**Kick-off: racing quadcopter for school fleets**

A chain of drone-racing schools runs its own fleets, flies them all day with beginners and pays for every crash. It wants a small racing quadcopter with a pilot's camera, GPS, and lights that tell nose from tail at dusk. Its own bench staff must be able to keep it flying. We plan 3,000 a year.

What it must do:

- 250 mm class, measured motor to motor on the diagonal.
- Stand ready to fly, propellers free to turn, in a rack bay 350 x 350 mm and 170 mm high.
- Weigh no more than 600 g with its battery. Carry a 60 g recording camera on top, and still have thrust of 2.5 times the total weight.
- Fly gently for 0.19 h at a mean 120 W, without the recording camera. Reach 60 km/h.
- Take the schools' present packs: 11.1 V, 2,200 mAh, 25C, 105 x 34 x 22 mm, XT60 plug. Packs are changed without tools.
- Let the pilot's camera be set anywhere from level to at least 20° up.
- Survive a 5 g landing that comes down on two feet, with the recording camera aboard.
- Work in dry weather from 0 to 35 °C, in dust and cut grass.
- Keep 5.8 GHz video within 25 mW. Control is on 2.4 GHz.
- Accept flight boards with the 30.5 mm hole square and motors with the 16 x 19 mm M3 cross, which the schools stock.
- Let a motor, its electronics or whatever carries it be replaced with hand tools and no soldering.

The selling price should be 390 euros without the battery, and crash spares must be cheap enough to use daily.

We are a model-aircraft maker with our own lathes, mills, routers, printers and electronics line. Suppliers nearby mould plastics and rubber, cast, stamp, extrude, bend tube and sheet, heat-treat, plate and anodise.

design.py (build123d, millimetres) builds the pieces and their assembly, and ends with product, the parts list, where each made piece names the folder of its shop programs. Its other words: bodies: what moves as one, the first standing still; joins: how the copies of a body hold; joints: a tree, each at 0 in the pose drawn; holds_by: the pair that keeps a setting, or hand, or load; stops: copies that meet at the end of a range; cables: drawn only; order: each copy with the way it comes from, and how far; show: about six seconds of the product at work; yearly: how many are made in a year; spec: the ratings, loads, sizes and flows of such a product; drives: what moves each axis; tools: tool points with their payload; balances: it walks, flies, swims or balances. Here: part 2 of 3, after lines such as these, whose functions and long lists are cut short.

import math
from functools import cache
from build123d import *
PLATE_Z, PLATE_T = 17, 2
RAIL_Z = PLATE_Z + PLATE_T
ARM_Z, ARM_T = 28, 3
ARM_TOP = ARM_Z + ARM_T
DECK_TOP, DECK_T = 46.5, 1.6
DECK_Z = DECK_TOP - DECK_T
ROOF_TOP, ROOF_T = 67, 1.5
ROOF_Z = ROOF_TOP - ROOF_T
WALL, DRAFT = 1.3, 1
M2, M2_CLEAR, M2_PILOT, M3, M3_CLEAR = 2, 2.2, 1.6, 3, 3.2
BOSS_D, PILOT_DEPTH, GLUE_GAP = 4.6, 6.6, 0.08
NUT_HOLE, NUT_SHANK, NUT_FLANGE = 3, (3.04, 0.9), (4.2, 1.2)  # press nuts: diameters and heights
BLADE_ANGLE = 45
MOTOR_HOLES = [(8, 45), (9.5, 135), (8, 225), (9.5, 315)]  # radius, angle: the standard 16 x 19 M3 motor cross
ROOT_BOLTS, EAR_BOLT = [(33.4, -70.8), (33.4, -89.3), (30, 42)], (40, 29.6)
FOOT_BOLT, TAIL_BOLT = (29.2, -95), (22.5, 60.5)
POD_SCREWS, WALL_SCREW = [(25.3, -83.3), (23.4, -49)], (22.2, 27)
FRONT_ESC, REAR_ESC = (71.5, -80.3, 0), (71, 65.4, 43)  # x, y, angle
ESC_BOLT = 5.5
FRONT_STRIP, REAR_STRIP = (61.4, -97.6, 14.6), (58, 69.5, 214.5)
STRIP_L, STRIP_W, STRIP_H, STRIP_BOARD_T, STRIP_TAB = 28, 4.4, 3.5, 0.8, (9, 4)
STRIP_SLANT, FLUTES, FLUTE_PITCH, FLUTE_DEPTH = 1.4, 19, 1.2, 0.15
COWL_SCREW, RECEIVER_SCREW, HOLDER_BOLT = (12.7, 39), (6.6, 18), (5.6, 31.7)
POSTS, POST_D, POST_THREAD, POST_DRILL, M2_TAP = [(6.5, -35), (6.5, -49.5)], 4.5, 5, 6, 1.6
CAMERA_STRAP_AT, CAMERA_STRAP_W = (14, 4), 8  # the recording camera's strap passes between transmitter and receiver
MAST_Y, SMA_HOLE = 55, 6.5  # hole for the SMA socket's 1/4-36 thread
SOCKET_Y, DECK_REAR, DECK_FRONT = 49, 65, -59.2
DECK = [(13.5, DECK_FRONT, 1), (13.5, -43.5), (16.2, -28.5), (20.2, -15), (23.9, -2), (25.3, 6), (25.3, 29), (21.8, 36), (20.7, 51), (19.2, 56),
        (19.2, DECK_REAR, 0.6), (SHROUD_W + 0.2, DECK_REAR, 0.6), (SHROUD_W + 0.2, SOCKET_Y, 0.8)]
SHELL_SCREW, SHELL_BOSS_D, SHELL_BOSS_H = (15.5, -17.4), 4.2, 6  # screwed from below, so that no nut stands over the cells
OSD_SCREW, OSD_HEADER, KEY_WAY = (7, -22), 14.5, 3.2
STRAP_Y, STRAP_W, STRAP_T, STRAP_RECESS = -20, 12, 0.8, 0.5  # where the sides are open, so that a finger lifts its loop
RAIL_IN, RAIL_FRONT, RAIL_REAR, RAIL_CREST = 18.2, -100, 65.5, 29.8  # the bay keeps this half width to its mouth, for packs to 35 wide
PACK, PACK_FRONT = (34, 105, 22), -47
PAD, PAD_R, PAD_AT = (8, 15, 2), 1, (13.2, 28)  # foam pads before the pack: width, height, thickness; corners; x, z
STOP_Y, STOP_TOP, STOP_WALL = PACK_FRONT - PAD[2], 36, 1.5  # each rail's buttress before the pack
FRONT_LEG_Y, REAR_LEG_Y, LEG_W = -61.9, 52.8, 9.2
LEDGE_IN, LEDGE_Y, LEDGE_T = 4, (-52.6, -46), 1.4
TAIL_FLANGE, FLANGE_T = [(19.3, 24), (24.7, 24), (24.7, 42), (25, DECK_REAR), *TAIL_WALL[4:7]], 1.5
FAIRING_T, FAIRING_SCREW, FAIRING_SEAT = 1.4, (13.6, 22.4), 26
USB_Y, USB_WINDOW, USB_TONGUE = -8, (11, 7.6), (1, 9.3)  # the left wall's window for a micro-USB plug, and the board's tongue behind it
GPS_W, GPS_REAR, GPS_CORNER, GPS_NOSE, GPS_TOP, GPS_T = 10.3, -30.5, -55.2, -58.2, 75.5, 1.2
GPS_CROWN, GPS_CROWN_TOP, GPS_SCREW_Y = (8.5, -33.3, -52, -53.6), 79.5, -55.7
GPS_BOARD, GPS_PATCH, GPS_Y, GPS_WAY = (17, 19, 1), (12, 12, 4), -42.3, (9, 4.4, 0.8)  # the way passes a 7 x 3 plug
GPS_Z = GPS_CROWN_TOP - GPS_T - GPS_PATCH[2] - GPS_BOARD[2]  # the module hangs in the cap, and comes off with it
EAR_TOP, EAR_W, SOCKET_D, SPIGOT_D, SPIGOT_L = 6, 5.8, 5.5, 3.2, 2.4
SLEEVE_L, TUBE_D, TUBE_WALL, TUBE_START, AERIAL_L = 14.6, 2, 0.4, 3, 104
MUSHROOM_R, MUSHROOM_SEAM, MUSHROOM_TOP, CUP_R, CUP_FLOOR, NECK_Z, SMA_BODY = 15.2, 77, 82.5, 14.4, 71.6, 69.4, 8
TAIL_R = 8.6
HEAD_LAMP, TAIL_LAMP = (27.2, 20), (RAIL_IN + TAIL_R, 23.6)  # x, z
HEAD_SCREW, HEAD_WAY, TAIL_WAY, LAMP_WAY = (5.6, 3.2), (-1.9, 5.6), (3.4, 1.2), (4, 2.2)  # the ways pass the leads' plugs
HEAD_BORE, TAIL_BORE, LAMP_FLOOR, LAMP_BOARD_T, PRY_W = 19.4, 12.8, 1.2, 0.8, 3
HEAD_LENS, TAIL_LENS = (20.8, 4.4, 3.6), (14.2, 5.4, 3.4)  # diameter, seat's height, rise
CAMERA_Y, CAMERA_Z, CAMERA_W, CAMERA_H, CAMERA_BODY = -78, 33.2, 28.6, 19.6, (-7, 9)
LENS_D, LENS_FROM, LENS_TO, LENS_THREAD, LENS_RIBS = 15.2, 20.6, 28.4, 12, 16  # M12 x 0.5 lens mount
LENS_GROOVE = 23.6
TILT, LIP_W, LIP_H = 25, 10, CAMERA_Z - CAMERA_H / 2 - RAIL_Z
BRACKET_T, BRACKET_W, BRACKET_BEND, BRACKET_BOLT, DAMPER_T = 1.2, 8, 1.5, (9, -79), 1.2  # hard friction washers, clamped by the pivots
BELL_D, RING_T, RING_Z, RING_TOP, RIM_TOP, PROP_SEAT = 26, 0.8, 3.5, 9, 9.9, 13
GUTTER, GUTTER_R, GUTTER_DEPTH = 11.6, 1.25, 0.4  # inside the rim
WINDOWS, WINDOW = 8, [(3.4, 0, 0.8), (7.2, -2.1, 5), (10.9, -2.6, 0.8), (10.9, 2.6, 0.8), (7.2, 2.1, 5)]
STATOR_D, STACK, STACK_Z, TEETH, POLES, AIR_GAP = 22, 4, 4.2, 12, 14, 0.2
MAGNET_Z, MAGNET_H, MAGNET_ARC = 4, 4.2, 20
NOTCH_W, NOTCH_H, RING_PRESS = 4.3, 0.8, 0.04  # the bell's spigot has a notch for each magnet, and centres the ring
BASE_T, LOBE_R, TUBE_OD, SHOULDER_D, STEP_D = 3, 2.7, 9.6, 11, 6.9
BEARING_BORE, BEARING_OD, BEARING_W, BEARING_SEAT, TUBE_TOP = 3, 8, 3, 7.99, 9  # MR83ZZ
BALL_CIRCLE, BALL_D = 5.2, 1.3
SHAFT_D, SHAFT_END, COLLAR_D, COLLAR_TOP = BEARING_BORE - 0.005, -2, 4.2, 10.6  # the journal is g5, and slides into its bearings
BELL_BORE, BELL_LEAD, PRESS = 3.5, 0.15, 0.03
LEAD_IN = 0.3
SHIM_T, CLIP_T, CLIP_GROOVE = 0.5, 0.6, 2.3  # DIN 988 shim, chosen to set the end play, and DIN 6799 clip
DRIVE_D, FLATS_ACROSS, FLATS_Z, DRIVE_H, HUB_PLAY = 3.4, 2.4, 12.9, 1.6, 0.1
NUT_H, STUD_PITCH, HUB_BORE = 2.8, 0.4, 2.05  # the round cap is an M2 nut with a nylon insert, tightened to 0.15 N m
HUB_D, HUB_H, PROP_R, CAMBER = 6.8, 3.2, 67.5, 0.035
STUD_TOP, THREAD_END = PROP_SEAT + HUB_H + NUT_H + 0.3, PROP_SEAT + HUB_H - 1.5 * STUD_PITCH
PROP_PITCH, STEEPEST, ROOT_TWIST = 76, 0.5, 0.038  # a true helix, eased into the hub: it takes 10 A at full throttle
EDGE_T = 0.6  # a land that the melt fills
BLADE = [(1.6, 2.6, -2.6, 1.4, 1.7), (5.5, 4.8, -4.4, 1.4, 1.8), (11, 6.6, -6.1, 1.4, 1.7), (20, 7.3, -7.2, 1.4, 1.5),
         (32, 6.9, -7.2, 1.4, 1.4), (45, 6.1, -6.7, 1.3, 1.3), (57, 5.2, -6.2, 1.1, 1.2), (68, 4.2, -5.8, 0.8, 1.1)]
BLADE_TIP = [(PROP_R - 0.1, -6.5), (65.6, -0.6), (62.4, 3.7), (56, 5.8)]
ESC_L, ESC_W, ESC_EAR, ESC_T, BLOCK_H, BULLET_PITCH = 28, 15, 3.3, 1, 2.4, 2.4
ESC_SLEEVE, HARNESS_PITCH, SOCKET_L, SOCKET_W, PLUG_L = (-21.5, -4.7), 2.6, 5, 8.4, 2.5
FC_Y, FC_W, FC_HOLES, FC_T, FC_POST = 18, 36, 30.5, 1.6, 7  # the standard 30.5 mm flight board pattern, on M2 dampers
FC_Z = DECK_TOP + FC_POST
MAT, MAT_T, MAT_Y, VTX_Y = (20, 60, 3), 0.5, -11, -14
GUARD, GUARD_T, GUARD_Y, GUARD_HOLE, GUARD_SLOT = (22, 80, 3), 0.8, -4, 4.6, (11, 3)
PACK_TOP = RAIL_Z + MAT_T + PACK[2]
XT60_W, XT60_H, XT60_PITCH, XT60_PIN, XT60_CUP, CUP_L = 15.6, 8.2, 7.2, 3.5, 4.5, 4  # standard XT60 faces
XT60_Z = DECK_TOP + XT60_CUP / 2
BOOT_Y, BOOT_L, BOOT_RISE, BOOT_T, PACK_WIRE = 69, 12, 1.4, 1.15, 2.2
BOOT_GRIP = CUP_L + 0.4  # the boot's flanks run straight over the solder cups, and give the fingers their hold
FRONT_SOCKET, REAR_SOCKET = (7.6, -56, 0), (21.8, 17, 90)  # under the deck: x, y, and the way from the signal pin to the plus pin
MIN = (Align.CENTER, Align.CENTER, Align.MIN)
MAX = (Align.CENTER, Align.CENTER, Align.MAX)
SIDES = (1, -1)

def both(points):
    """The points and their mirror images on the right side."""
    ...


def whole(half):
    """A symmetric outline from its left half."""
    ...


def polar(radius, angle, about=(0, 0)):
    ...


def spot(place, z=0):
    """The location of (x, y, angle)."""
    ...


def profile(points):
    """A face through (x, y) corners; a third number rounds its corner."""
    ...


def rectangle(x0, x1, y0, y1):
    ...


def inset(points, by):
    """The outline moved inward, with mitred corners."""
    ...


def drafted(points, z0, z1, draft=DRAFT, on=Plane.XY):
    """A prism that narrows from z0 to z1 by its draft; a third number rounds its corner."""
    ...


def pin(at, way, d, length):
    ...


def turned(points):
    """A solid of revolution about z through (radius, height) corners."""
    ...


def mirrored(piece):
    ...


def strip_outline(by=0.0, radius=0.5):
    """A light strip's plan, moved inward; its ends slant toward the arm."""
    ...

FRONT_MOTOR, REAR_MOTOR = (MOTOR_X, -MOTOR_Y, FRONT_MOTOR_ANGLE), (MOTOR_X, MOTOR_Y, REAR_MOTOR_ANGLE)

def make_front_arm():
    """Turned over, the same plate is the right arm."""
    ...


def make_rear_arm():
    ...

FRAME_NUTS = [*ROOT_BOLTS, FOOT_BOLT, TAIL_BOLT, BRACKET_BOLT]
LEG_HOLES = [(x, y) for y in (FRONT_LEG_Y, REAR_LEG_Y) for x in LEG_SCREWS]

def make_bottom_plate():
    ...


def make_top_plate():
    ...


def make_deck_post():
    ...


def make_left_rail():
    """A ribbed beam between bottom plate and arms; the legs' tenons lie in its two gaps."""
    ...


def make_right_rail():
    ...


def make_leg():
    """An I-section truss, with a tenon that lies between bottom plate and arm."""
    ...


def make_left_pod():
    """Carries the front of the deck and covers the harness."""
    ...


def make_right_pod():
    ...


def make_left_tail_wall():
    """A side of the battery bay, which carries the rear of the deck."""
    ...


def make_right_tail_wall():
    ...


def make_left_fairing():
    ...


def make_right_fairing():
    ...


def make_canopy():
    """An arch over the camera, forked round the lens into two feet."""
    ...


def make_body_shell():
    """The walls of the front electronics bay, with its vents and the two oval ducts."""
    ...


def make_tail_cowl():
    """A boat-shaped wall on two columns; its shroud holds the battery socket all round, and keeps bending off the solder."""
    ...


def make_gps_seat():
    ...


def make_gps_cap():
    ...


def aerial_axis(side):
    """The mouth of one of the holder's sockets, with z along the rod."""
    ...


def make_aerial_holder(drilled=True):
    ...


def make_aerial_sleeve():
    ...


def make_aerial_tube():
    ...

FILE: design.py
def make_antenna_dome():
    seam, top = 0, MUSHROOM_TOP - MUSHROOM_SEAM
    with BuildPart() as dome:
        with BuildSketch(Plane.XZ):
            with BuildLine():
                Polyline((MUSHROOM_R, seam + 0.8), (MUSHROOM_R, seam - 0.6), (CUP_R + GLUE_GAP, seam - 0.6), (CUP_R + GLUE_GAP, seam),
                         (MUSHROOM_R - 1.5, seam), (MUSHROOM_R - 1.5, seam + 0.6))
                Spline((MUSHROOM_R - 1.5, seam + 0.6), (11.2, 2.1), (8, top - 1.2), tangents=((-1, 0.9), (-1, 0.6)))
                Polyline((8, top - 1.2), (0, top - 1.2), (0, top), (8.2, top))
                Spline((8.2, top), (11.8, 3.2), (MUSHROOM_R, seam + 0.8), tangents=((1, -0.45), (1, -1.5)))
            make_face()
        revolve(axis=Axis.Z)
    return dome.part


def make_antenna_cup():
    floor, neck, bore = CUP_FLOOR - MUSHROOM_SEAM, NECK_Z - MUSHROOM_SEAM, SMA_BODY / 2 + GLUE_GAP
    with BuildPart() as cup:
        add(turned([(bore, neck), (bore + 1.2, neck), (bore + 1.25, floor), (CUP_R - 0.15, floor, 1.2), (CUP_R, 0), (CUP_R - 1.2, 0),
                    (CUP_R - 1.3, floor + 1.2, 0.5), (bore + 0.04, floor + 1.2)]))
    return cup.part


# ---------------------------------------------------------------- lamps

HEAD_HOLES = both([HEAD_SCREW])
HEAD_WAYS, TAIL_WAYS = both([HEAD_WAY]), both([TAIL_WAY])


def lamp_housing(outside, bore, lens, screws, ways, key=None):
    d, seat, _ = lens
    with BuildPart() as housing:
        add(turned([(0, 0), *outside, (d / 2 + GLUE_GAP + 0.03, outside[-1][1]), (d / 2 + GLUE_GAP, seat), (bore / 2 + 0.08, seat),
                    (bore / 2, LAMP_FLOOR), (0, LAMP_FLOOR)]))
        notch = rectangle(-PRY_W / 2, PRY_W / 2, -d, 0)  # underneath, to prise the lens out and reach the screws
        add(drafted(notch, seat + 2, seat - 0.6, 3), mode=Mode.SUBTRACT)
        with Locations(*screws):
            Cylinder(M2_CLEAR / 2, LAMP_FLOOR, align=MIN, mode=Mode.SUBTRACT)
        with BuildSketch():
            with Locations(*ways):
                SlotOverall(*LAMP_WAY, 90)
        extrude(amount=LAMP_FLOOR, mode=Mode.SUBTRACT)
        if key:
            add(drafted(key, 0, -LAMP_FLOOR))
    return housing.part


def make_headlamp_housing():
    return lamp_housing([(11.2, 0), (12, 3.4), (11.95, 5, 2), (11.3, 6.2)], HEAD_BORE, HEAD_LENS, HEAD_HOLES, HEAD_WAYS)


def make_tail_lamp_housing():
    under_rail = RAIL_Z - TAIL_LAMP[1] - 0.05
    key = rectangle(-3.5, 3.5, under_rail - 1.2, under_rail)  # keeps the lamp from turning on its one screw
    outside = [(7.6, 0), (TAIL_R - 0.1, 1.9, 3), (TAIL_R, 3.4), (TAIL_R - 0.1, 5.2, 3), (8, 6.8)]
    return lamp_housing(outside, TAIL_BORE, TAIL_LENS, [(0, 0)], TAIL_WAYS, key)


def lamp_lens(lens):
    d, _, rise = lens
    with BuildPart() as dome:
        with BuildSketch(Plane.XZ):
            with BuildLine():
                Polyline((d / 2 - 1.6, 0), (d / 2, 0), (d / 2, 1.7))
                TangentArc((0, rise), (d / 2, 1.7), tangent=(1, 0))
                Line((0, rise), (0, rise - 1.8))
                TangentArc((0, rise - 1.8), (d / 2 - 1.6, 0), tangent=(1, 0))
            make_face()
        revolve(axis=Axis.Z)
    return dome.part


def make_headlamp_lens():
    return lamp_lens(HEAD_LENS)


def make_tail_lamp_lens():
    return lamp_lens(TAIL_LENS)


def make_strip_cover():
    with BuildPart() as cover:
        extrude(profile(strip_outline()), STRIP_H, taper=DRAFT)
        chamfer(cover.edges().group_by(Axis.Z)[-1], 0.3)
        extrude(profile(strip_outline(1.05, 0.3)), STRIP_H - 1.2, mode=Mode.SUBTRACT)
        with BuildSketch(Plane.XZ):
            with Locations((0, STRIP_H - FLUTE_DEPTH + FLUTE_PITCH / 2)):
                with GridLocations(FLUTE_PITCH, 0, FLUTES, 1):
                    Circle(FLUTE_PITCH / 2 - 0.02)
        extrude(amount=STRIP_W, both=True, mode=Mode.SUBTRACT)
    return cover.part


def boot_section(y, wall):
    """Behind its grip, the boot narrows to the two leads."""
    share, draft = max(y - BOOT_GRIP, 0) / (BOOT_L - BOOT_GRIP), y * math.tan(math.radians(DRAFT / 2))
    corners = rectangle(*[s * (7.2 - 3.6 * share - draft - wall) for s in (-1, 1)], *[s * (3.9 - 1.4 * share - draft - wall) for s in (-1, 1)])
    return Pos(0, y, BOOT_RISE * share) * (Plane.XZ * profile([(*p, 1.7 - wall) for p in corners]))


def boot_body(wall):
    return Solid.make_loft([boot_section(y, wall).outer_wire() for y in (0, BOOT_GRIP, BOOT_L)], ruled=True)


def make_plug_boot():
    with BuildPart() as boot:
        add(boot_body(0))
        add(boot_body(BOOT_T), mode=Mode.SUBTRACT)
    return boot.part


# ---------------------------------------------------------------- motor and propeller

RING_BORE = BELL_D - 2 * RING_T
BELL_SPIGOT, NOTCH_Z = (RING_BORE + RING_PRESS) / 2, MAGNET_Z + MAGNET_H
NOTCH_ANGLE = -180 / WINDOWS + MAGNET_ARC / 2
BELL_TOP = [(2.9, PROP_SEAT), (3.1, PROP_SEAT - 0.3), (10.4, RIM_TOP), (BELL_D / 2 - 0.2, RIM_TOP), (BELL_D / 2, RIM_TOP - 0.2)]
BELL_UNDER = [(11.3, NOTCH_Z - NOTCH_H), (11.3, 8.8), (5.25, COLLAR_TOP)]


def make_motor_base():
    with BuildPart() as base:
        with BuildSketch() as foot:
            Circle(SHOULDER_D / 2 + 0.7)
            for radius, angle in MOTOR_HOLES:
                with Locations(Rot(0, 0, angle) * Pos(radius / 2, 0)):
                    SlotCenterToCenter(radius, 2 * LOBE_R)
            fillet([v for v in foot.vertices() if abs(Vector(v).length - SHOULDER_D / 2 - 0.7) < 0.01 and abs(v.Y) > 0.01], 2.1)
        extrude(amount=BASE_T)
        Cylinder(SHOULDER_D / 2, STACK_Z, align=MIN)
        Cylinder(TUBE_OD / 2, TUBE_TOP, align=MIN)
        chamfer(base.edges().group_by(Axis.Z)[-1], LEAD_IN / 2)
        seat = BEARING_SEAT / 2
        add(turned([(0, 0), (seat + LEAD_IN, 0), (seat, LEAD_IN), (seat, BEARING_W), (STEP_D / 2, BEARING_W), (STEP_D / 2, TUBE_TOP - BEARING_W),
                    (seat, TUBE_TOP - BEARING_W),
                    (seat, TUBE_TOP - LEAD_IN), (seat + LEAD_IN, TUBE_TOP), (0, TUBE_TOP)]), mode=Mode.SUBTRACT)
        with Locations(*[polar(*hole) for hole in MOTOR_HOLES]):
            Cylinder(M3 / 2, BASE_T, align=MIN, mode=Mode.SUBTRACT)
    return base.part


def make_motor_bell():
    bore = BELL_BORE / 2
    with BuildPart() as bell:
        add(turned([(bore, PROP_SEAT), *BELL_TOP, (BELL_D / 2, RING_TOP), (BELL_SPIGOT, RING_TOP), (BELL_SPIGOT, BELL_UNDER[0][1]), *BELL_UNDER,
                    (bore + BELL_LEAD, COLLAR_TOP), (bore, COLLAR_TOP + BELL_LEAD)]))
        with PolarLocations(BELL_SPIGOT, POLES, NOTCH_ANGLE):
            with Locations((0, 0, NOTCH_Z)):
                Box(4, NOTCH_W, NOTCH_H, align=MAX, mode=Mode.SUBTRACT)
        with Locations((0, 0, RIM_TOP - GUTTER_DEPTH + GUTTER_R)):
            Torus(GUTTER, GUTTER_R, mode=Mode.SUBTRACT)
        with BuildSketch():
            with PolarLocations(0, WINDOWS):
                add(profile(WINDOW))
        extrude(amount=PROP_SEAT, mode=Mode.SUBTRACT)
    return bell.part


def make_flux_ring():
    with BuildPart() as ring:
        add(turned(rectangle(RING_BORE / 2, BELL_D / 2, RING_Z, RING_TOP)))
        chamfer(ring.edges().group_by(Axis.Z)[-1].sort_by(SortBy.RADIUS)[0], LEAD_IN)
    return ring.part


def shaft_profile():
    """Radius and height of the shaft, from its lower end up."""
    r, seat, stud, groove_top = SHAFT_D / 2, (BELL_BORE + PRESS) / 2, M2 / 2, -SHIM_T
    groove_low, drive_top = groove_top - CLIP_T - 0.05, PROP_SEAT + DRIVE_H
    return [(r - 0.2, SHAFT_END), (r, SHAFT_END + 0.2), (r, groove_low), (CLIP_GROOVE / 2, groove_low), (CLIP_GROOVE / 2, groove_top),
            (r, groove_top), (r, TUBE_TOP), (COLLAR_D / 2, TUBE_TOP), (COLLAR_D / 2, COLLAR_TOP), (seat, COLLAR_TOP), (seat, PROP_SEAT - LEAD_IN),
            (DRIVE_D / 2, PROP_SEAT), (DRIVE_D / 2, drive_top - 0.2), (DRIVE_D / 2 - 0.2, drive_top), (stud, drive_top), (stud, STUD_TOP - 0.25),
            (stud - 0.25, STUD_TOP)]


def make_motor_shaft():
    with BuildPart() as shaft:
        add(turned([(0, SHAFT_END), *shaft_profile(), (0, STUD_TOP)]))
        with Locations(*[(0, s * (FLATS_ACROSS / 2 + 1), FLATS_Z) for s in SIDES]):
            Box(4, 2, HUB_H, align=MIN, mode=Mode.SUBTRACT)  # flats that drive the propeller
    return shaft.part


def make_propeller_nut():
    """Hexagon 4 across flats; its round crown holds the nylon insert."""
    with BuildPart() as nut:
        add(hexagon_nut(NUT_H - 1.1))
        add(turned([(M2 / 2, 0.5), (1.98, 0.5), (1.98, NUT_H, 0.4), (1.4, NUT_H), (1.4, NUT_H - 0.2), (M2 / 2, NUT_H - 0.2)]))
    return nut.part


def camber_line(row, share):
    """A point of a blade's mean line, from the trailing edge (0) to the leading edge (1)."""
    radius, leading, trailing, height, _ = row
    chord, slope = leading - trailing, min(PROP_PITCH / (2 * math.pi * radius), STEEPEST, ROOT_TWIST * radius)
    return trailing + chord * share, height + chord * (slope * (share - 0.5) + 4 * CAMBER * min(radius / 11, 1) * share * (1 - share))


def blade_section(row):
    shares, fullness = (0, 0.25, 0.5, 0.75, 1), (0, 0.8, 1, 1, 0)
    skins = []
    for up in SIDES:
        points = [Vector(row[0], v, z + up * (EDGE_T + (row[-1] - EDGE_T) * f) / 2) for (v, z), f in zip((camber_line(row, s) for s in shares), fullness)]
        skins.append(Edge.make_spline(points[::up], parameters=list(range(len(shares)))))
    return Wire([skins[0], Edge.make_line(skins[0] @ 1, skins[1] @ 0), skins[1], Edge.make_line(skins[1] @ 1, skins[0] @ 0)])


@cache
def make_ccw_propeller(drilled=True):
    """5.3 x 3 inch, turning anticlockwise as seen from above."""
    with BuildPart() as blade:
        add(Solid.make_loft([blade_section(row) for row in BLADE]))
        with BuildSketch(Plane.XY.offset(-3)):
            with BuildLine():
                Spline(*BLADE_TIP)
                Polyline(BLADE_TIP[-1], (BLADE_TIP[-1][0], 9), (PROP_R + 3, 9), (PROP_R + 3, -9), BLADE_TIP[0])
            make_face()
        extrude(amount=10, dir=(0, 0, 1), mode=Mode.SUBTRACT)
    with BuildPart() as propeller:
        with PolarLocations(0, 2):
            add(blade.part)
        add(turned([(0, 0), (HUB_D / 2, 0), (HUB_D / 2, HUB_H, 0.9), (0, HUB_H)]))
        with BuildSketch():
            Circle((DRIVE_D + HUB_PLAY) / 2)
            Rectangle(HUB_D, FLATS_ACROSS + HUB_PLAY, mode=Mode.INTERSECT)
        extrude(amount=DRIVE_H + HUB_PLAY, mode=Mode.SUBTRACT)
        if drilled:  # through the sprue's root; this bore centres the hub on the stud
            Cylinder(HUB_BORE / 2, HUB_H, align=MIN, mode=Mode.SUBTRACT)
    return propeller.part


def make_cw_propeller(drilled=True):
    return mirrored(make_ccw_propeller(drilled))


def stator_teeth():
    with BuildSketch() as sheet:
        Circle(STATOR_D / 2)
        Circle(STATOR_D / 2 - 0.9, mode=Mode.SUBTRACT)
        with PolarLocations(STATOR_D / 2, TEETH, 180 / TEETH):
            Rectangle(3, 1.2, mode=Mode.SUBTRACT)
        with PolarLocations(8, TEETH):
            Rectangle(4.8, 1.3)
        Circle(5.9)
        Circle(TUBE_OD / 2 + 0.02, mode=Mode.SUBTRACT)
    return sheet.sketch


def make_stator_core():
    with BuildPart() as core:
        extrude(Plane.XY.offset(STACK_Z) * stator_teeth(), STACK)
    return core.part


def make_stator_windings():
    """Twelve coils, and the ring of links under them."""
    with BuildPart() as coil:
        for k in range(6):
            with BuildSketch(Plane.YZ.offset(6.05 + 0.62 * k)):
                RectangleRounded(2.8 + 0.28 * k, STACK + 1.4, 0.9)
            extrude(amount=0.48)
        with BuildSketch(Plane.YZ.offset(6.05)):
            Rectangle(2.2, STACK + 0.8)
        extrude(amount=3.5)
        Box(STATOR_D, 1.3, STACK, mode=Mode.SUBTRACT)
    with BuildPart() as windings:
        with Locations((0, 0, STACK_Z + STACK / 2)):
            with PolarLocations(0, TEETH):
                add(coil.part)
        add(turned(rectangle(5.7, 6.3, STACK_Z - 0.65, STACK_Z - 0.1)))
    return windings.part


def make_magnet():
    with BuildPart() as magnet:
        revolve(Plane.XZ * profile(rectangle(STATOR_D / 2 + AIR_GAP, RING_BORE / 2 - 0.02, MAGNET_Z, MAGNET_Z + MAGNET_H)), Axis.Z, MAGNET_ARC)
    return magnet.part


def make_bearing_inner():
    with BuildPart() as ring:
        add(turned(rectangle(BEARING_BORE / 2, 2.15, 0, BEARING_W)))
        with Locations((0, 0, BEARING_W / 2)):
            Torus(BALL_CIRCLE / 2, BALL_D / 2 + 0.04, mode=Mode.SUBTRACT)  # the raceway
    return ring.part


def make_bearing_outer():
    """The outer ring with its balls and shields."""
    r, w = BEARING_OD / 2, BEARING_W
    with BuildPart() as ring:
        add(turned([(2.2, 0.25), (3.3, 0.25), (3.3, 0), (r - 0.15, 0), (r, 0.15), (r, w - 0.15), (r - 0.15, w), (3.3, w), (3.3, w - 0.25), (2.2, w - 0.25)]))
        with Locations((0, 0, w / 2)):
            Torus(BALL_CIRCLE / 2, BALL_D / 2)  # the row of balls
    return ring.part


def make_shim():
    with BuildPart() as shim:
        add(turned(rectangle(BEARING_BORE / 2 + 0.02, 3, 0, SHIM_T)))
    return shim.part


def make_clip():
    with BuildPart() as clip:
        with BuildSketch():
            Circle(3)
            Circle(CLIP_GROOVE / 2, mode=Mode.SUBTRACT)
            add(profile([(0, -0.97), (0.7, -0.97), (3.2, -1.5), (3.2, 1.5), (0.7, 0.97), (0, 0.97)]), mode=Mode.SUBTRACT)
        extrude(amount=CLIP_T)
    return clip.part


# ---------------------------------------------------------------- camera

BRACKET_IN = CAMERA_W / 2 + DAMPER_T


def make_camera_bracket():
    height, out = CAMERA_Z - RAIL_Z, BRACKET_IN + BRACKET_T
    with BuildPart() as bracket:
        section = whole([(out, 0, BRACKET_BEND + BRACKET_T), (out, height + BRACKET_W), (BRACKET_IN, height + BRACKET_W),
                         (BRACKET_IN, BRACKET_T, BRACKET_BEND)])
        extrude(Plane.XZ * profile(section), BRACKET_W / 2, both=True)
        with BuildSketch(Plane.YZ):
            SlotOverall(2 * height + BRACKET_W, BRACKET_W, 90)
            with Locations((0, height)):
                Circle(M2_CLEAR / 2, mode=Mode.SUBTRACT)
        extrude(amount=out, both=True, mode=Mode.INTERSECT)
        lip = -BRACKET_W / 2 - BRACKET_BEND  # the camera lies on the lip when it looks straight ahead
        extrude(Plane.YZ * profile([(0, 0), (0, BRACKET_T), (lip, BRACKET_T, BRACKET_BEND), (lip, LIP_H), (lip - BRACKET_T, LIP_H),
                                    (lip - BRACKET_T, 0, BRACKET_BEND + BRACKET_T)]), LIP_W / 2, both=True)
        with Locations(*both([(BRACKET_BOLT[0], BRACKET_BOLT[1] - CAMERA_Y)])):
            Cylinder(M2_CLEAR / 2, BRACKET_T, align=MIN, mode=Mode.SUBTRACT)
    return bracket.part


def make_camera():
    """About its tilt axis, looking along -y."""
    front, rear = CAMERA_BODY
    with BuildPart() as camera:
        with Locations((0, (front + rear) / 2, 0)):
            Box(CAMERA_W, rear - front, CAMERA_H)
        chamfer(camera.edges(), 0.7)
        add(pin((0, front, 0), (0, -1, 0), LENS_D - 1.2, 4))
        add(pin((0, front, 0), (0, -1, 0), LENS_THREAD, 4), mode=Mode.SUBTRACT)
        for s in SIDES:
            add(pin((s * CAMERA_W / 2, 0, 0), (-s, 0, 0), M2, 4.5), mode=Mode.SUBTRACT)
        with Locations((0, rear, 0)):
            Box(7, 3, 3.4)  # the lead's keyed plug
    return camera.part


def make_camera_lens():
    r = LENS_D / 2
    with BuildPart() as lens:
        add(turned([(0, -CAMERA_BODY[0]), (LENS_THREAD / 2, -CAMERA_BODY[0]), (LENS_THREAD / 2, 4 - CAMERA_BODY[0]), (r - 0.6, 4 - CAMERA_BODY[0]),
                    (r - 0.6, LENS_FROM), (r, LENS_FROM + 0.4), (r, LENS_TO - 0.5), (r - 0.5, LENS_TO),
                    (r - 1.6, LENS_TO), (r - 2.4, LENS_TO - 1.2), (r - 5, LENS_TO - 0.5, 6), (0, LENS_TO - 0.5)]))
        with BuildSketch(Plane.XY.offset(LENS_FROM + 1.2)):
            with PolarLocations(r + 0.15, LENS_RIBS):
                Circle(0.65)
        extrude(amount=LENS_TO - LENS_FROM, mode=Mode.SUBTRACT)
        add(turned(rectangle(r - 0.3, r + 1, LENS_GROOVE - 0.2, LENS_GROOVE + 0.2)), mode=Mode.SUBTRACT)
    return lens.part


def make_camera_damper():
    with BuildPart() as washer:
        add(turned(rectangle(M2_CLEAR / 2, 4, 0, DAMPER_T)))
    return washer.part


# ---------------------------------------------------------------- boards

def bare_board(outline, thickness, holes=()):
    with BuildPart() as board:
        extrude(outline, thickness)
        for x, y, d in holes:
            with Locations((x, y)):
                Cylinder(d / 2, thickness, align=MIN, mode=Mode.SUBTRACT)
    return board.part


FC_POSTS = both([(FC_HOLES / 2, FC_Y + s * FC_HOLES / 2) for s in SIDES])


def make_main_board():
    """The deck: power planes, fuses, regulator and the sockets of the modules."""
    holes = [*both([*POSTS, SHELL_SCREW, OSD_SCREW, WALL_SCREW, COWL_SCREW]), *FC_POSTS]
    return bare_board(profile(whole(DECK)), DECK_T, [(*p, M2_CLEAR) for p in holes])


def make_flight_board():
    """A tongue in front brings its USB socket to the body shell's window."""
    half, (x0, x1), tip = FC_W / 2, USB_TONGUE, USB_Y - FC_Y - 5
    square, tongue = [(*p, 2.7) for p in rectangle(-half, half, -half, half)], [(x0, -half, 1), (x0, tip, 1), (x1, tip, 1), (x1, -half, 1)]
    return bare_board(profile([square[0], *tongue, *square[1:]]), FC_T, [(x, y - FC_Y, M2_CLEAR) for x, y in FC_POSTS])


def make_esc_board():
    ear, (waist_from, waist_to) = ESC_BOLT + ESC_EAR, ESC_SLEEVE
    half = [(-ESC_L, ear, 1), (waist_from - 1, ear), (waist_from - 0.1, ESC_W / 2), (waist_to + 0.7, ESC_W / 2), (waist_to + 1.7, ear), (ESC_EAR, ear, 1.5)]
    return bare_board(profile([*half, *[(p[0], -p[1], *p[2:]) for p in half[::-1]]]), ESC_T, [(0, s * ESC_BOLT, NUT_HOLE) for s in SIDES])


def make_strip_board():
    w = STRIP_W / 2
    return bare_board(profile(whole([*strip_outline()[:2], (STRIP_TAB[0] / 2, w, 0.6), (STRIP_TAB[0] / 2, w + STRIP_TAB[1], 1)])), STRIP_BOARD_T)


def make_headlamp_board():
    return bare_board(Face(Wire.make_circle(HEAD_BORE / 2 - 0.2)), LAMP_BOARD_T, [(*p, M2_CLEAR) for p in HEAD_HOLES])


def make_tail_lamp_board():
    return bare_board(Face(Wire.make_circle(TAIL_BORE / 2 - 0.2)), LAMP_BOARD_T, [(0, 0, M2_CLEAR)])


# ---------------------------------------------------------------- bought units

def make_battery():
    width, length, height = PACK
    with BuildPart() as pack:
        Box(width, length, height, align=(Align.CENTER, Align.MIN, Align.MIN))
        fillet(pack.edges(), 2)
    return pack.part


def make_battery_mat():
    with BuildPart() as mat:
        with BuildSketch():
            RectangleRounded(*MAT)
            with Locations(*both([(OSD_SCREW[0], OSD_SCREW[1] - MAT_Y)])):
                Circle(KEY_WAY / 2, mode=Mode.SUBTRACT)
        extrude(amount=MAT_T)
    return mat.part


def make_battery_pad():
    with BuildPart() as pad:
        with BuildSketch():
            RectangleRounded(*PAD[:2], PAD_R)
        extrude(amount=PAD[2])
    return pad.part


def make_battery_guard():
    """Stuck under the deck, it keeps the cells off the screw heads and the header's tails."""
    with BuildPart() as guard:
        with BuildSketch():
            RectangleRounded(*GUARD)
            with Locations(*both([(x, y - GUARD_Y) for x, y in (POSTS[0], OSD_SCREW)])):
                Circle(GUARD_HOLE / 2, mode=Mode.SUBTRACT)
            with Locations((0, OSD_SCREW[1] + OSD_HEADER - GUARD_Y)):
                SlotOverall(*GUARD_SLOT, mode=Mode.SUBTRACT)
        extrude(amount=GUARD_T)
    return guard.part


def make_battery_strap():
    """Round the battery, through two slots and closed under the bottom plate."""
    half, top = PACK[0] / 2, PACK_TOP
    with BuildPart() as strap:
        with BuildSketch(Plane.XZ):
            add(profile(whole([(half + STRAP_T, PLATE_Z - STRAP_T, 1.2), (half + STRAP_T, top + STRAP_T, 0.4 + STRAP_T)])))
            add(profile(whole([(half, PLATE_Z, 0.4), (half, top, 0.4)])), mode=Mode.SUBTRACT)
            add(profile(rectangle(-12, 12, PLATE_Z - 2 * STRAP_T, PLATE_Z - STRAP_T)))
        extrude(amount=STRAP_W / 2, both=True)
    return strap.part


def make_camera_strap():
    """Through the top plate's slots; drawn closed on the plate, without the recording camera and the strap's spare length."""
    half = CAMERA_STRAP_AT[0] - STRAP_T / 2
    with BuildPart() as strap:
        with BuildSketch(Plane.XZ):
            add(profile(whole([(half + STRAP_T, ROOF_Z - STRAP_T, STRAP_T), (half + STRAP_T, ROOF_TOP + STRAP_T, STRAP_T)])))
            add(profile(whole([(half, ROOF_Z), (half, ROOF_TOP)])), mode=Mode.SUBTRACT)
            add(profile(rectangle(-12, 12, ROOF_TOP + STRAP_T, ROOF_TOP + 2 * STRAP_T)))
        extrude(amount=CAMERA_STRAP_W / 2, both=True)
    return strap.part


def xt60_section(y, by):
    """The keyed outline of an XT60 face."""
    w, h = XT60_W / 2 - by, XT60_H / 2 - by
    return Plane.XZ.offset(-y) * profile([(-w, -h), (w - 2, -h), (w, 2 - h), (w, h - 2), (w - 2, h), (-w, h)])


def make_battery_socket():
    length = DECK_REAR - SOCKET_Y
    with BuildPart() as socket:
        extrude(xt60_section(0, 0), -length)
        extrude(xt60_section(length, 1), 7.5, mode=Mode.SUBTRACT)
        for s in SIDES:
            add([pin((s * XT60_PITCH / 2, 0, 0), (0, -1, 0), XT60_CUP, CUP_L + 1), pin((s * XT60_PITCH / 2, 1, 0), (0, 1, 0), XT60_PIN, length - 2)])
    return socket.part


def make_battery_plug():
    grip = BOOT_Y - DECK_REAR
    with BuildPart() as plug:
        extrude(xt60_section(0, 1.02), 7.3)
        extrude(Plane.XZ * profile([(*p, 1.2) for p in rectangle(-7.4, 7.4, -XT60_H / 2, XT60_H / 2)]), -grip)
        for s in SIDES:
            add(pin((0, 0, s * (XT60_H / 2 + 19.2)), (0, 1, 0), 40, grip), mode=Mode.SUBTRACT)  # finger hollows
            add(pin((s * XT60_PITCH / 2, 0, 0), (0, -1, 0), XT60_PIN, 8), mode=Mode.SUBTRACT)
            add(pin((s * XT60_PITCH / 2, grip, 0), (0, 1, 0), XT60_CUP, CUP_L))
        loft([Pos(0, grip, 0) * boot_section(y, BOOT_T + GLUE_GAP) for y in (0, 2)])
    return plug.part


def make_esc_sleeve():
    with BuildPart() as sleeve:
        with BuildSketch(Plane.YZ.offset(ESC_SLEEVE[0])):
            with Locations((0, ESC_T / 2)):
                RectangleRounded(ESC_W + 0.4, ESC_T + 3.1, 0.9)
                RectangleRounded(ESC_W - 0.2, ESC_T + 2.6, 0.65, mode=Mode.SUBTRACT)
        extrude(amount=ESC_SLEEVE[1] - ESC_SLEEVE[0])
    return sleeve.part


def make_motor_socket():
    """Three bullet sockets in a block, which the controller's screws clamp between board and arm."""
    with BuildPart() as block:
        with BuildSketch():
            SlotCenterToCenter(2 * ESC_BOLT, 4.4, 90)
            Rectangle(2 * ESC_EAR, 3 * BULLET_PITCH + 0.4)
            with Locations((0, ESC_BOLT), (0, -ESC_BOLT)):
                Circle(M2_CLEAR / 2, mode=Mode.SUBTRACT)
        extrude(amount=BLOCK_H)
        for k in (-1, 0, 1):
            add(pin((ESC_EAR, k * BULLET_PITCH, BLOCK_H / 2), (-1, 0, 0), 1.5, 5), mode=Mode.SUBTRACT)
    return block.part


def make_bullet_plug():
    with BuildPart() as plug:
        add(turned([(0, -4.5), (0.5, -4.5), (0.75, -4.1), (0.75, 0), (0.95, 0), (0.95, 2), (0, 2)]))
    return plug.part


BLADE_KEY = [(0.6 - SOCKET_W / 2, 0.4), (SOCKET_W / 2 - 0.6, 0.4), (SOCKET_W / 2 - 0.6, 1.3), (SOCKET_W / 2 - 1.2, 1.9), (0.6 - SOCKET_W / 2, 1.9)]


def make_esc_socket():
    """Plus at +y, minus in the middle, signal at -y. The deck's sockets are the same, with straight pins."""
    with BuildPart() as socket:
        Box(SOCKET_L, SOCKET_W, BLOCK_H, align=(Align.MIN, Align.CENTER, Align.MIN))
        extrude(Plane.YZ * profile(BLADE_KEY), 3.5, mode=Mode.SUBTRACT)
    return socket.part


def make_esc_plug():
    with BuildPart() as plug:
        extrude(Plane.YZ * profile(inset(BLADE_KEY, -0.015)), 3.4)
        Box(PLUG_L, SOCKET_W, BLOCK_H - 0.1, align=(Align.MAX, Align.CENTER, Align.MIN))
    return plug.part


def make_board_damper():
    with BuildPart() as post:
        add(turned([(M2 / 2, 0), (2.5, 0), (2.5, 2), (2.1, FC_POST / 2, 2), (2.5, FC_POST - 2), (2.5, FC_POST), (M2 / 2, FC_POST), (M2 / 2, FC_POST - 3),
                    (0, FC_POST - 3), (0, 3), (M2 / 2, 3)]))
    return post.part


def make_receiver():
    """A cased board that hangs from z = 0."""
    with BuildPart() as case:
        with BuildSketch():
            RectangleRounded(20, 18, 1.5)
        extrude(amount=-5.5)
        with Locations(*both([(RECEIVER_SCREW[0], 0)])):
            Cylinder(M2 / 2, 4.2, align=MAX, mode=Mode.SUBTRACT)
    return case.part


def make_video_transmitter():
    with BuildPart() as unit:
        Box(19, 24, 1.2, align=MAX)
        Box(16, 18, 4.6, align=MAX)  # the shield can
        with Locations((-4, -10.5, 0)):
            Box(7, 3, 4.2, align=MAX)  # the lead's keyed plug
    return unit.part


def make_overlay_board():
    """On two tapped posts and its pin header."""
    with BuildPart() as unit:
        with Locations((0, 7, 4.2)):
            Box(19, 19, 1, align=MIN)
            Box(6.4, 9.7, 2.1, align=MIN)
        with Locations((0, OSD_HEADER, 0)):
            Box(7.6, 2.4, 4.2, align=MIN)
        with Locations(*both([(OSD_SCREW[0], 0)])):
            Cylinder(1.9, 4.2, align=MIN)
            Cylinder(M2 / 2, 4.2, align=MIN, mode=Mode.SUBTRACT)
    return unit.part


def make_gps_module():
    with BuildPart() as unit:
        Box(*GPS_BOARD, align=MIN)
        with Locations((0, 0, GPS_BOARD[2])):
            Box(*GPS_PATCH, align=MIN)  # the ceramic patch
        Box(7, 3, 1.5, align=MAX)  # the lead's keyed plug
    return unit.part


def make_antenna_socket():
    """An SMA bulkhead socket, 1/4-36, with its flange under z = 0."""
    with BuildPart() as socket:
        with BuildSketch():
            RegularPolygon(4, 6, major_radius=False)
        extrude(amount=-1.8)
        Cylinder(2.5, 6, align=MAX)
        Cylinder(6.35 / 2, 7.5, align=MIN)
    return socket.part

def make_antenna_nut():
    with BuildPart() as nut:
        with BuildSketch():
            RegularPolygon(4, 6, major_radius=False)
            Circle(6.35 / 2, mode=Mode.SUBTRACT)
        extrude(amount=1.8)
    return nut.part


def make_antenna_element():
    """Two etched discs on an SMA plug."""
    with BuildPart() as element:
        add(turned([(6.35 / 2, 0), (SMA_BODY / 2, 0), (SMA_BODY / 2, 4.8), (11, 4.8), (11, 5.6), (1.8, 5.6), (1.8, 8.6), (9.5, 8.6), (9.5, 9.4),
                    (0, 9.4), (0, 3.6), (6.35 / 2, 3.6)]))
    return element.part


def button_screw(d, length):
    """With the button head of ISO 7380 and its hexagon socket."""
    head, height, key = {M2: (3.5, 1.3, 1.3), M3: (5.7, 1.65, 2)}[d]
    with BuildPart() as screw:
        with BuildSketch(Plane.XZ):
            with BuildLine():
                Polyline((0.22 * head, height), (0, height), (0, -length), (0.38 * d, -length), (d / 2, 0.12 * d - length), (d / 2, 0), (head / 2, 0),
                         (head / 2, 0.25))
                RadiusArc((head / 2, 0.25), (0.22 * head, height), -0.6 * head)
            make_face()
        revolve(axis=Axis.Z)
        with BuildSketch(Plane.XY.offset(height)):
            RegularPolygon(key / 2, 6, major_radius=False)
        extrude(amount=-0.6 * height, mode=Mode.SUBTRACT)
    return screw.part


def wafer_screw(length):
    """M2 with a flat head 4 x 0.6, for under the deck."""
    with BuildPart() as screw:
        add(turned([(0, -length), (0.76, -length), (M2 / 2, 0.24 - length), (M2 / 2, 0), (2, 0), (2, 0.6, 0.3), (0, 0.6)]))
        with BuildSketch(Plane.XY.offset(0.6)):
            RegularPolygon(0.65, 6, major_radius=False)
        extrude(amount=-1, mode=Mode.SUBTRACT)
    return screw.part


def hexagon_nut(height=1.6):
    with BuildPart() as nut:
        with BuildSketch():
            RegularPolygon(2, 6, major_radius=False, rotation=30)
            Circle(M2 / 2, mode=Mode.SUBTRACT)
        extrude(amount=height)
        add(turned([(0, 0), (2, 0), (2.4, 0.3), (2.4, height - 0.3), (2, height), (0, height)]), mode=Mode.INTERSECT)
    return nut.part


def press_nut():
    """Its knurled shank goes into the plate, below z = 0."""
    (shank, depth), (flange, height) = NUT_SHANK, NUT_FLANGE
    with BuildPart() as nut:
        add(turned([(M2 / 2, -depth), (shank / 2 - 0.15, -depth), (shank / 2, 0.3 - depth), (shank / 2, 0), (flange / 2, 0), (flange / 2, height, 0.2),
                    (M2 / 2, height)]))
    return nut.part


# ---------------------------------------------------------------- places

def corners(front, rear):
    """Left places and their mirror images, in the order of the rotors: front left, front right, rear right, rear left."""
    right = lambda p: (-p[0], p[1], 180 - p[2])
    return [front, right(front), right(rear), rear]


def head_up(points, z):
    return [Pos(x, y, z) for x, y in points]


def head_down(points, z):
    return [Pos(x, y, z) * Rot(180, 0, 0) for x, y in points]


def sideways(x, y, z):
    """A pair of places on the two sides, each with z pointing outward."""
    return [Pos(s * x, y, z) * Rot(0, s * 90, 0) for s in SIDES]


HANDS = (1, -1, -1, 1)  # the side on which each rotor stands
TIPS = corners(FRONT_MOTOR, REAR_MOTOR)
MOTORS = [spot(p, ARM_TOP) * Rot(0, 0, 0 if p[0] > 0 else -90) for p in TIPS]
ROTORS = [spot((x, y, math.copysign(BLADE_ANGLE, x * y)), ARM_TOP) for x, y, _ in TIPS]
ESC_Z = ARM_Z - BLOCK_H - ESC_T
ESCS = [spot(p, ESC_Z) for p in corners(FRONT_ESC, REAR_ESC)]
DECK_PLACES = corners(FRONT_SOCKET, REAR_SOCKET)
DECK_SOCKETS = [spot(p, DECK_Z - SOCKET_L) * Rot(0, 0, -90) * Rot(0, -90, 0) * Pos(0, 0, -BLOCK_H / 2) for p in DECK_PLACES]
PADS = [Pos(s * PAD_AT[0], STOP_Y, RAIL_Z) * Rot(DRAFT / 2, 0, 0) * Pos(0, 0, PAD_AT[1] - RAIL_Z) * Rot(-90, 0, 0) for s in SIDES]
STRIPS = [spot((x, y, angle if x > 0 else angle + 180), ARM_Z) for x, y, angle in corners(FRONT_STRIP, REAR_STRIP)]
ARM_SIDES = [Pos(0, 0, ARM_Z), Pos(0, 0, ARM_TOP) * Rot(0, 180, 0)]
LEGS = [Pos(0, y, 0) * Rot(0, 0, turn) for y in (FRONT_LEG_Y, REAR_LEG_Y) for turn in (0, 180)]
HEADLAMPS = [Pos(s * HEAD_LAMP[0], RAIL_FRONT, HEAD_LAMP[1]) * Rot(90, 0, 0) for s in SIDES]
TAIL_LAMPS = [Pos(s * TAIL_LAMP[0], RAIL_REAR, TAIL_LAMP[1]) * Rot(0, 0, 180) * Rot(90, 0, 0) for s in SIDES]
HOLDER = Pos(0, HOLDER_BOLT[1], ROOF_TOP)
AERIALS = [HOLDER * aerial_axis(s).location for s in SIDES]
CAMERA = Pos(0, CAMERA_Y, CAMERA_Z)
ESC_BOLTS = [tuple((e * Pos(0, s * ESC_BOLT)).position)[:2] for e in ESCS for s in SIDES]
LAMP_TOP = LAMP_FLOOR + LAMP_BOARD_T

# Each job of screws: the piece, and the places of its copies
JOBS = {
    "motor": ("Screw M3x6", [m * Pos(*polar(*hole), -ARM_T) * Rot(180, 0, 0) for m in MOTORS for hole in MOTOR_HOLES]),
    "damper": ("Wafer screw M2x4", head_down(FC_POSTS, DECK_Z)),
    "flight board": ("Wafer screw M2x4", head_up(FC_POSTS, FC_Z + FC_T)),
    "bracket": ("Screw M2x5", head_up(both([BRACKET_BOLT]), RAIL_Z + BRACKET_T)),
    "shell": ("Wafer tapping screw 2x6", head_down(both([SHELL_SCREW]), DECK_Z)),
    "receiver": ("Screw M2x5", head_up(both([RECEIVER_SCREW]), ROOF_TOP)),
    "overlay": ("Wafer screw M2x4", head_down(both([OSD_SCREW]), DECK_Z)),
    "rear post": ("Wafer screw M2x4", head_down(both(POSTS[:1]), DECK_Z)),
    "front post": ("Screw M2x6", head_down(both(POSTS[1:]), DECK_Z - LEDGE_T)),
    "roof": ("Screw M2x6", head_up(both(POSTS), ROOF_TOP + GPS_T)),
    "pivot": ("Screw M2x6", sideways(BRACKET_IN + BRACKET_T, CAMERA_Y, CAMERA_Z)),
    "esc": ("Screw M2x8", head_up(ESC_BOLTS, ARM_TOP)),
    "holder": ("Screw M2x10", head_up(both([HOLDER_BOLT]), ROOF_TOP + EAR_TOP)),
    "ear": ("Tapping screw 2x8", head_up(both([EAR_BOLT]), ARM_TOP)),
    "arm": ("Screw M2x16", head_up(both(ROOT_BOLTS), ARM_TOP)),
    "flange": ("Screw M2x18", head_up(both([TAIL_BOLT]), ARM_TOP + FLANGE_T)),
    "foot": ("Screw M2x18", head_up(both([FOOT_BOLT]), ARM_TOP + FLANGE_T)),
    "lamp": ("Tapping screw 2x6", [*[p * Pos(x, y, LAMP_TOP) for p in HEADLAMPS for x, y in HEAD_HOLES], *[p * Pos(0, 0, LAMP_TOP) for p in TAIL_LAMPS]]),
    "cowl foot": ("Wafer tapping screw 2x6", head_down(both([COWL_SCREW]), DECK_Z)),
    "cowl top": ("Tapping screw 2x8", head_up(both([COWL_SCREW]), ROOF_TOP)),
    "deck": ("Tapping screw 2x6", head_up(both([WALL_SCREW]), DECK_TOP)),
    "fairing": ("Tapping screw 2x6", sideways(FAIRING_SEAT, *FAIRING_SCREW)),
    "cap": ("Tapping screw 2x6", [Pos(0, GPS_SCREW_Y, GPS_TOP + GPS_T)]),
    "leg": ("Tapping screw 2x10", head_down(both(LEG_HOLES), PLATE_Z)),
    "pod": ("Tapping screw 2x20", head_down(both([*POD_SCREWS, WALL_SCREW]), PLATE_Z)),
    "holder nut": ("Nut M2", head_down(both([HOLDER_BOLT]), ROOF_Z)),
    "frame nut": ("Press nut M2", head_down(both(FRAME_NUTS), PLATE_Z)),
    "esc nut": ("Press nut M2", head_down(ESC_BOLTS, ESC_Z)),
}


def fitted(piece, shape):
    """All copies of a screw or nut, job by job."""
    return [place * shape for name, places in JOBS.values() if name == piece for place in places]


def job(key):
    """The names of a job's copies."""
    piece, places = JOBS[key]
    before = sum(len(JOBS[k][1]) for k in list(JOBS)[:list(JOBS).index(key)] if JOBS[k][0] == piece)
    return [f"{piece}-{before + n + 1}" for n in range(len(places))]


def copies(shape, places, offset=Location()):
    return [place * offset * shape for place in places]


if __name__ == "__main__":
    BEARINGS = [m * Pos(0, 0, z) for m in MOTORS for z in (0, TUBE_TOP - BEARING_W)]
    assembly = Compound(children=[
        Pos(0, 0, PLATE_Z) * make_bottom_plate(),  # Bottom plate-1
        *copies(make_front_arm(), ARM_SIDES),  # Front arm
        *copies(make_rear_arm(), ARM_SIDES),  # Rear arm
        Pos(0, 0, ROOF_Z) * make_top_plate(),  # Top plate-1
        *copies(make_deck_post(), head_up(both(POSTS), DECK_TOP)),  # Deck post
        Location() * make_left_rail(),  # Left rail-1
        Location() * make_right_rail(),  # Right rail-1
        *copies(make_leg(), LEGS),  # Leg
        Location() * make_left_pod(),  # Left pod-1
        Location() * make_right_pod(),  # Right pod-1
        Location() * make_left_tail_wall(),  # Left tail wall-1
        Location() * make_right_tail_wall(),  # Right tail wall-1
        Location() * make_left_fairing(),  # Left fairing-1
        Location() * make_right_fairing(),  # Right fairing-1
        Location() * make_canopy(),  # Canopy-1
        Location() * make_body_shell(),  # Body shell-1
        Location() * make_tail_cowl(),  # Tail cowl-1
        Location() * make_gps_seat(),  # GPS seat-1
        Location() * make_gps_cap(),  # GPS cap-1
        Pos(0, GPS_Y, GPS_Z) * make_gps_module(),  # GPS module-1
        HOLDER * make_aerial_holder(),  # Aerial holder-1
        *copies(make_aerial_sleeve(), AERIALS),  # Aerial sleeve
        *copies(make_aerial_tube(), AERIALS, Pos(0, 0, TUBE_START)),  # Aerial tube
        Pos(0, MAST_Y, ROOF_Z) * make_antenna_socket(),  # Antenna socket-1
        Pos(0, MAST_Y, ROOF_TOP) * make_antenna_nut(),  # Antenna nut-1
        Pos(0, MAST_Y, NECK_Z) * make_antenna_element(),  # Antenna element-1
        Pos(0, MAST_Y, MUSHROOM_SEAM) * make_antenna_cup(),  # Antenna cup-1
        Pos(0, MAST_Y, MUSHROOM_SEAM) * make_antenna_dome(),  # Antenna dome-1
        *copies(make_headlamp_housing(), HEADLAMPS),  # Headlamp housing
        *copies(make_headlamp_board(), HEADLAMPS, Pos(0, 0, LAMP_FLOOR)),  # Headlamp board
        *copies(make_headlamp_lens(), HEADLAMPS, Pos(0, 0, HEAD_LENS[1])),  # Headlamp lens
        *copies(make_tail_lamp_housing(), TAIL_LAMPS),  # Tail lamp housing
        *copies(make_tail_lamp_board(), TAIL_LAMPS, Pos(0, 0, LAMP_FLOOR)),  # Tail lamp board
        *copies(make_tail_lamp_lens(), TAIL_LAMPS, Pos(0, 0, TAIL_LENS[1])),  # Tail lamp lens
        *copies(make_strip_board(), STRIPS, Pos(0, 0, -STRIP_BOARD_T)),  # Strip board
        *copies(make_strip_cover(), STRIPS),  # Strip cover
        Pos(0, CAMERA_Y, RAIL_Z) * make_camera_bracket(),  # Camera bracket-1
        *copies(make_camera_damper(), sideways(CAMERA_W / 2, CAMERA_Y, CAMERA_Z)),  # Camera damper
        CAMERA * make_camera(),  # Camera-1
        CAMERA * Rot(90, 0, 0) * make_camera_lens(),  # Camera lens-1
        *copies(make_motor_base(), MOTORS),  # Motor base
        *copies(make_stator_core(), MOTORS),  # Stator core
        *copies(make_stator_windings(), MOTORS),  # Stator windings
        *copies(make_bearing_outer(), BEARINGS),  # Bearing outer ring
        *copies(make_bearing_inner(), BEARINGS),  # Bearing inner ring
        *copies(make_motor_shaft(), ROTORS),  # Motor shaft
        *copies(make_motor_bell(), ROTORS, Rot(0, 0, 180 / WINDOWS)),  # Motor bell
        *copies(make_flux_ring(), ROTORS),  # Flux ring
        *copies(make_magnet(), [r * Rot(0, 0, k * 360 / POLES) for r in ROTORS for k in range(POLES)]),  # Magnet
        *copies(make_shim(), ROTORS, Pos(0, 0, -SHIM_T)),  # Shim
        *copies(make_clip(), ROTORS, Pos(0, 0, -SHIM_T - CLIP_T)),  # Shaft clip
        *copies(make_cw_propeller(), ROTORS[::2], Pos(0, 0, PROP_SEAT)),  # CW propeller
        *copies(make_ccw_propeller(), ROTORS[1::2], Pos(0, 0, PROP_SEAT)),  # CCW propeller
        *copies(make_propeller_nut(), ROTORS, Pos(0, 0, PROP_SEAT + HUB_H)),  # Propeller nut
        *copies(make_esc_board(), ESCS),  # ESC board
        *copies(make_esc_sleeve(), ESCS),  # ESC sleeve
        *copies(make_motor_socket(), ESCS, Pos(0, 0, ESC_T)),  # Motor socket
        *copies(make_bullet_plug(), [e * Pos(ESC_EAR, k * BULLET_PITCH, ESC_T + BLOCK_H / 2) for e in ESCS for k in (-1, 0, 1)], Rot(0, 90, 0)),  # Bullet plug
        *copies(make_esc_socket(), ESCS, Pos(-ESC_L, 0, ESC_T)),  # ESC socket
        *copies(make_esc_plug(), [*[e * Pos(-ESC_L, 0, ESC_T) for e in ESCS], *DECK_SOCKETS]),  # ESC plug
        *copies(make_esc_socket(), DECK_SOCKETS),  # Deck socket
        Pos(0, 0, DECK_Z) * make_main_board(),  # Main board-1
        *copies(make_board_damper(), head_up(FC_POSTS, DECK_TOP)),  # Board damper
        Pos(0, FC_Y, FC_Z) * make_flight_board(),  # Flight board-1
        Pos(0, OSD_SCREW[1], DECK_TOP) * make_overlay_board(),  # Overlay board-1
        Pos(0, RECEIVER_SCREW[1], ROOF_Z) * make_receiver(),  # Receiver-1
        Pos(0, VTX_Y, ROOF_Z) * make_video_transmitter(),  # Video transmitter-1
        Pos(0, MAT_Y, RAIL_Z) * make_battery_mat(),  # Battery mat-1
        *copies(make_battery_pad(), PADS),  # Battery pad
        Pos(0, PACK_FRONT, RAIL_Z + MAT_T) * make_battery(),  # Battery-1
        Pos(0, GUARD_Y, DECK_Z - GUARD_T) * make_battery_guard(),  # Battery guard-1
        Pos(0, STRAP_Y, 0) * make_battery_strap(),  # Battery strap-1
        Pos(0, CAMERA_STRAP_AT[1], 0) * make_camera_strap(),  # Camera strap-1
        Pos(0, SOCKET_Y, XT60_Z) * make_battery_socket(),  # Battery socket-1
        Pos(0, DECK_REAR, XT60_Z) * make_battery_plug(),  # Battery plug-1
        Pos(0, BOOT_Y, XT60_Z) * make_plug_boot(),  # Plug boot-1
        *fitted("Screw M3x6", button_screw(M3, 6)),  # Screw M3x6
        *fitted("Wafer screw M2x4", wafer_screw(4)),  # Wafer screw M2x4
        *fitted("Wafer tapping screw 2x6", wafer_screw(6)),  # Wafer tapping screw 2x6
        *fitted("Screw M2x5", button_screw(M2, 5)),  # Screw M2x5
        *fitted("Screw M2x6", button_screw(M2, 6)),  # Screw M2x6
        *fitted("Screw M2x8", button_screw(M2, 8)),  # Screw M2x8
        *fitted("Screw M2x10", button_screw(M2, 10)),  # Screw M2x10
        *fitted("Screw M2x16", button_screw(M2, 16)),  # Screw M2x16
        *fitted("Screw M2x18", button_screw(M2, 18)),  # Screw M2x18
        *fitted("Tapping screw 2x6", button_screw(M2, 6)),  # Tapping screw 2x6
        *fitted("Tapping screw 2x8", button_screw(M2, 8)),  # Tapping screw 2x8
        *fitted("Tapping screw 2x10", button_screw(M2, 10)),  # Tapping screw 2x10
        *fitted("Tapping screw 2x20", button_screw(M2, 20)),  # Tapping screw 2x20
        *fitted("Nut M2", hexagon_nut()),  # Nut M2
        *fitted("Press nut M2", press_nut()),  # Press nut M2
    ])


# ---------------------------------------------------------------- the product

CARBON = "phenolic laminate"
BLACK, GLOSS, WEAVE, LENS = "#2b2b2d plastic", "#111112 plastic", "#1d1d1f plastic", "#3a3d40 translucent plastic"
ROTOR_NAMES = ("front left", "front right", "rear right", "rear left")


def names(piece, count, first=1):
    return [f"{piece}-{first + n}" for n in range(count)]


def made(name, material, finish, **more):
    return {name: {"folder": name.lower().replace(" ", "_").replace("-", "_"), "material": material, "finish": finish, **more}}


def bought(name, sold_as, material, finish, grams, *threads, **more):
    return {name: {"bought": sold_as, "material": material, "finish": finish, "grams": grams, **({"threads": list(threads)} if threads else {}), **more}}


def thread(male, d, start, end, pitch=None):
    start, end = ([0, 0, p] if isinstance(p, (int, float)) else list(p) for p in (start, end))
    return {"male": male, "d": d, "pitch": pitch or {M2: STUD_PITCH, M3: 0.5}[d], "from": start, "to": end}


def screws():
    """Every metric screw comes with a locking patch, against the rotors' shaking."""
    steel, lock, kinds = ("steel", "blackened steel"), "with thread lock (nylon patch)", {}
    for length in (5, 6, 8, 10, 16, 18):
        kinds |= bought(f"Screw M2x{length}", f"button head socket screw M2x{length} {lock}", *steel, round(0.06 + 0.02 * length, 2),
                        thread(True, M2, 0, -length))
    for length in (6, 8, 10, 20):
        kinds |= bought(f"Tapping screw 2x{length}", f"thread-forming button head socket screw 2x{length} for plastics", *steel,
                        round(0.06 + 0.018 * length, 2), thread(True, M2, 0, -length, -0.8))
    return {**kinds, **bought("Screw M3x6", f"button head socket screw M3x6 {lock}", *steel, 0.48, thread(True, M3, 0, -6)),
            **bought("Wafer screw M2x4", f"wafer head socket screw M2x4 {lock}", *steel, 0.13, thread(True, M2, 0, -4)),
            **bought("Wafer tapping screw 2x6", "thread-forming wafer head socket screw 2x6 for plastics", *steel, 0.16, thread(True, M2, 0, -6, -0.8)),
            **bought("Press nut M2", "knurled press nut M2 for laminate, 3 mm hole", *steel, 0.12, thread(False, M2, -NUT_SHANK[1], NUT_FLANGE[1])),
            "Nut M2": {"bought": "ISO4032 M2", "finish": "blackened steel"}}


# At full throttle a stator takes 10 A at 18,500 rpm (11.3 A on a full pack) and loses 24 W, and 3 W in a hover;
# the propeller's air through the bell's windows carries it off.
STATOR = "wound motor stator 2204, 12 teeth, 2100 KV, 11.1 V 12 A"
BEARING = "ball bearing MR83ZZ 3x8x3"
PIECES = {
    **made("Bottom plate", CARBON, WEAVE), **made("Front arm", CARBON, WEAVE), **made("Rear arm", CARBON, WEAVE), **made("Top plate", CARBON, WEAVE),
    **made("Deck post", "aluminium 6061-T6", "black anodised",
           threads=[thread(False, M2, 0, POST_THREAD), thread(False, M2, ROOF_Z - DECK_TOP, ROOF_Z - DECK_TOP - POST_THREAD)]),
    **made("Left rail", "PA6-GF30", BLACK), **made("Right rail", "PA6-GF30", BLACK), **made("Leg", "PA6", BLACK),
    **made("Left pod", "PA6-GF30", BLACK), **made("Right pod", "PA6-GF30", BLACK), **made("Left tail wall", "PA6-GF30", BLACK),
    **made("Right tail wall", "PA6-GF30", BLACK),
    **made("Left fairing", "PC-ABS", BLACK), **made("Right fairing", "PC-ABS", BLACK), **made("Canopy", "PC-ABS", BLACK),
    **made("Body shell", "PC-ABS", BLACK), **made("Tail cowl", "PC-ABS", BLACK),
    **made("GPS seat", "ASA", GLOSS), **made("GPS cap", "ASA", "#3a3a3c plastic"),
    **made("Aerial holder", "ASA", GLOSS), **made("Aerial sleeve", "ASA", BLACK), **made("Aerial tube", "PVC", GLOSS),
    **made("Antenna cup", "ASA", "#4a1412 plastic"), **made("Antenna dome", "ASA", "#3a3a3c plastic"),
    **made("Headlamp housing", "PC", GLOSS), **made("Headlamp lens", "PC", LENS), **made("Tail lamp housing", "PC", GLOSS),
    **made("Tail lamp lens", "PC", LENS),
    **made("Strip cover", "PC", LENS), **made("Plug boot", "PVC", BLACK),
    **made("Camera bracket", "aluminium 5052-H32", "black anodised"), **made("Battery mat", "rubber EPDM", "black rubber"),
    **made("Battery guard", "PC", BLACK), **made("Battery pad", "foam", "black foam"),
    **made("Motor base", "aluminium 6061-T6", "black anodised", threads=[thread(False, M3, (*polar(*h), 0), (*polar(*h), BASE_T)) for h in MOTOR_HOLES]),
    **made("Motor bell", "aluminium 6061-T6", "grey anodised"), **made("Flux ring", "free-cutting steel 11SMnPb30", "blackened steel"),
    **made("Motor shaft", "stainless steel 420", "stainless steel", threads=[thread(True, M2, STUD_TOP, THREAD_END)]),
    **bought("Propeller nut", "self-locking nut M2 with nylon insert, DIN 985", "stainless steel", "stainless steel", 0.17, thread(False, M2, 0, NUT_H - 0.2)),
    **made("CW propeller", "PA6-GF30", BLACK), **made("CCW propeller", "PA6-GF30", BLACK),
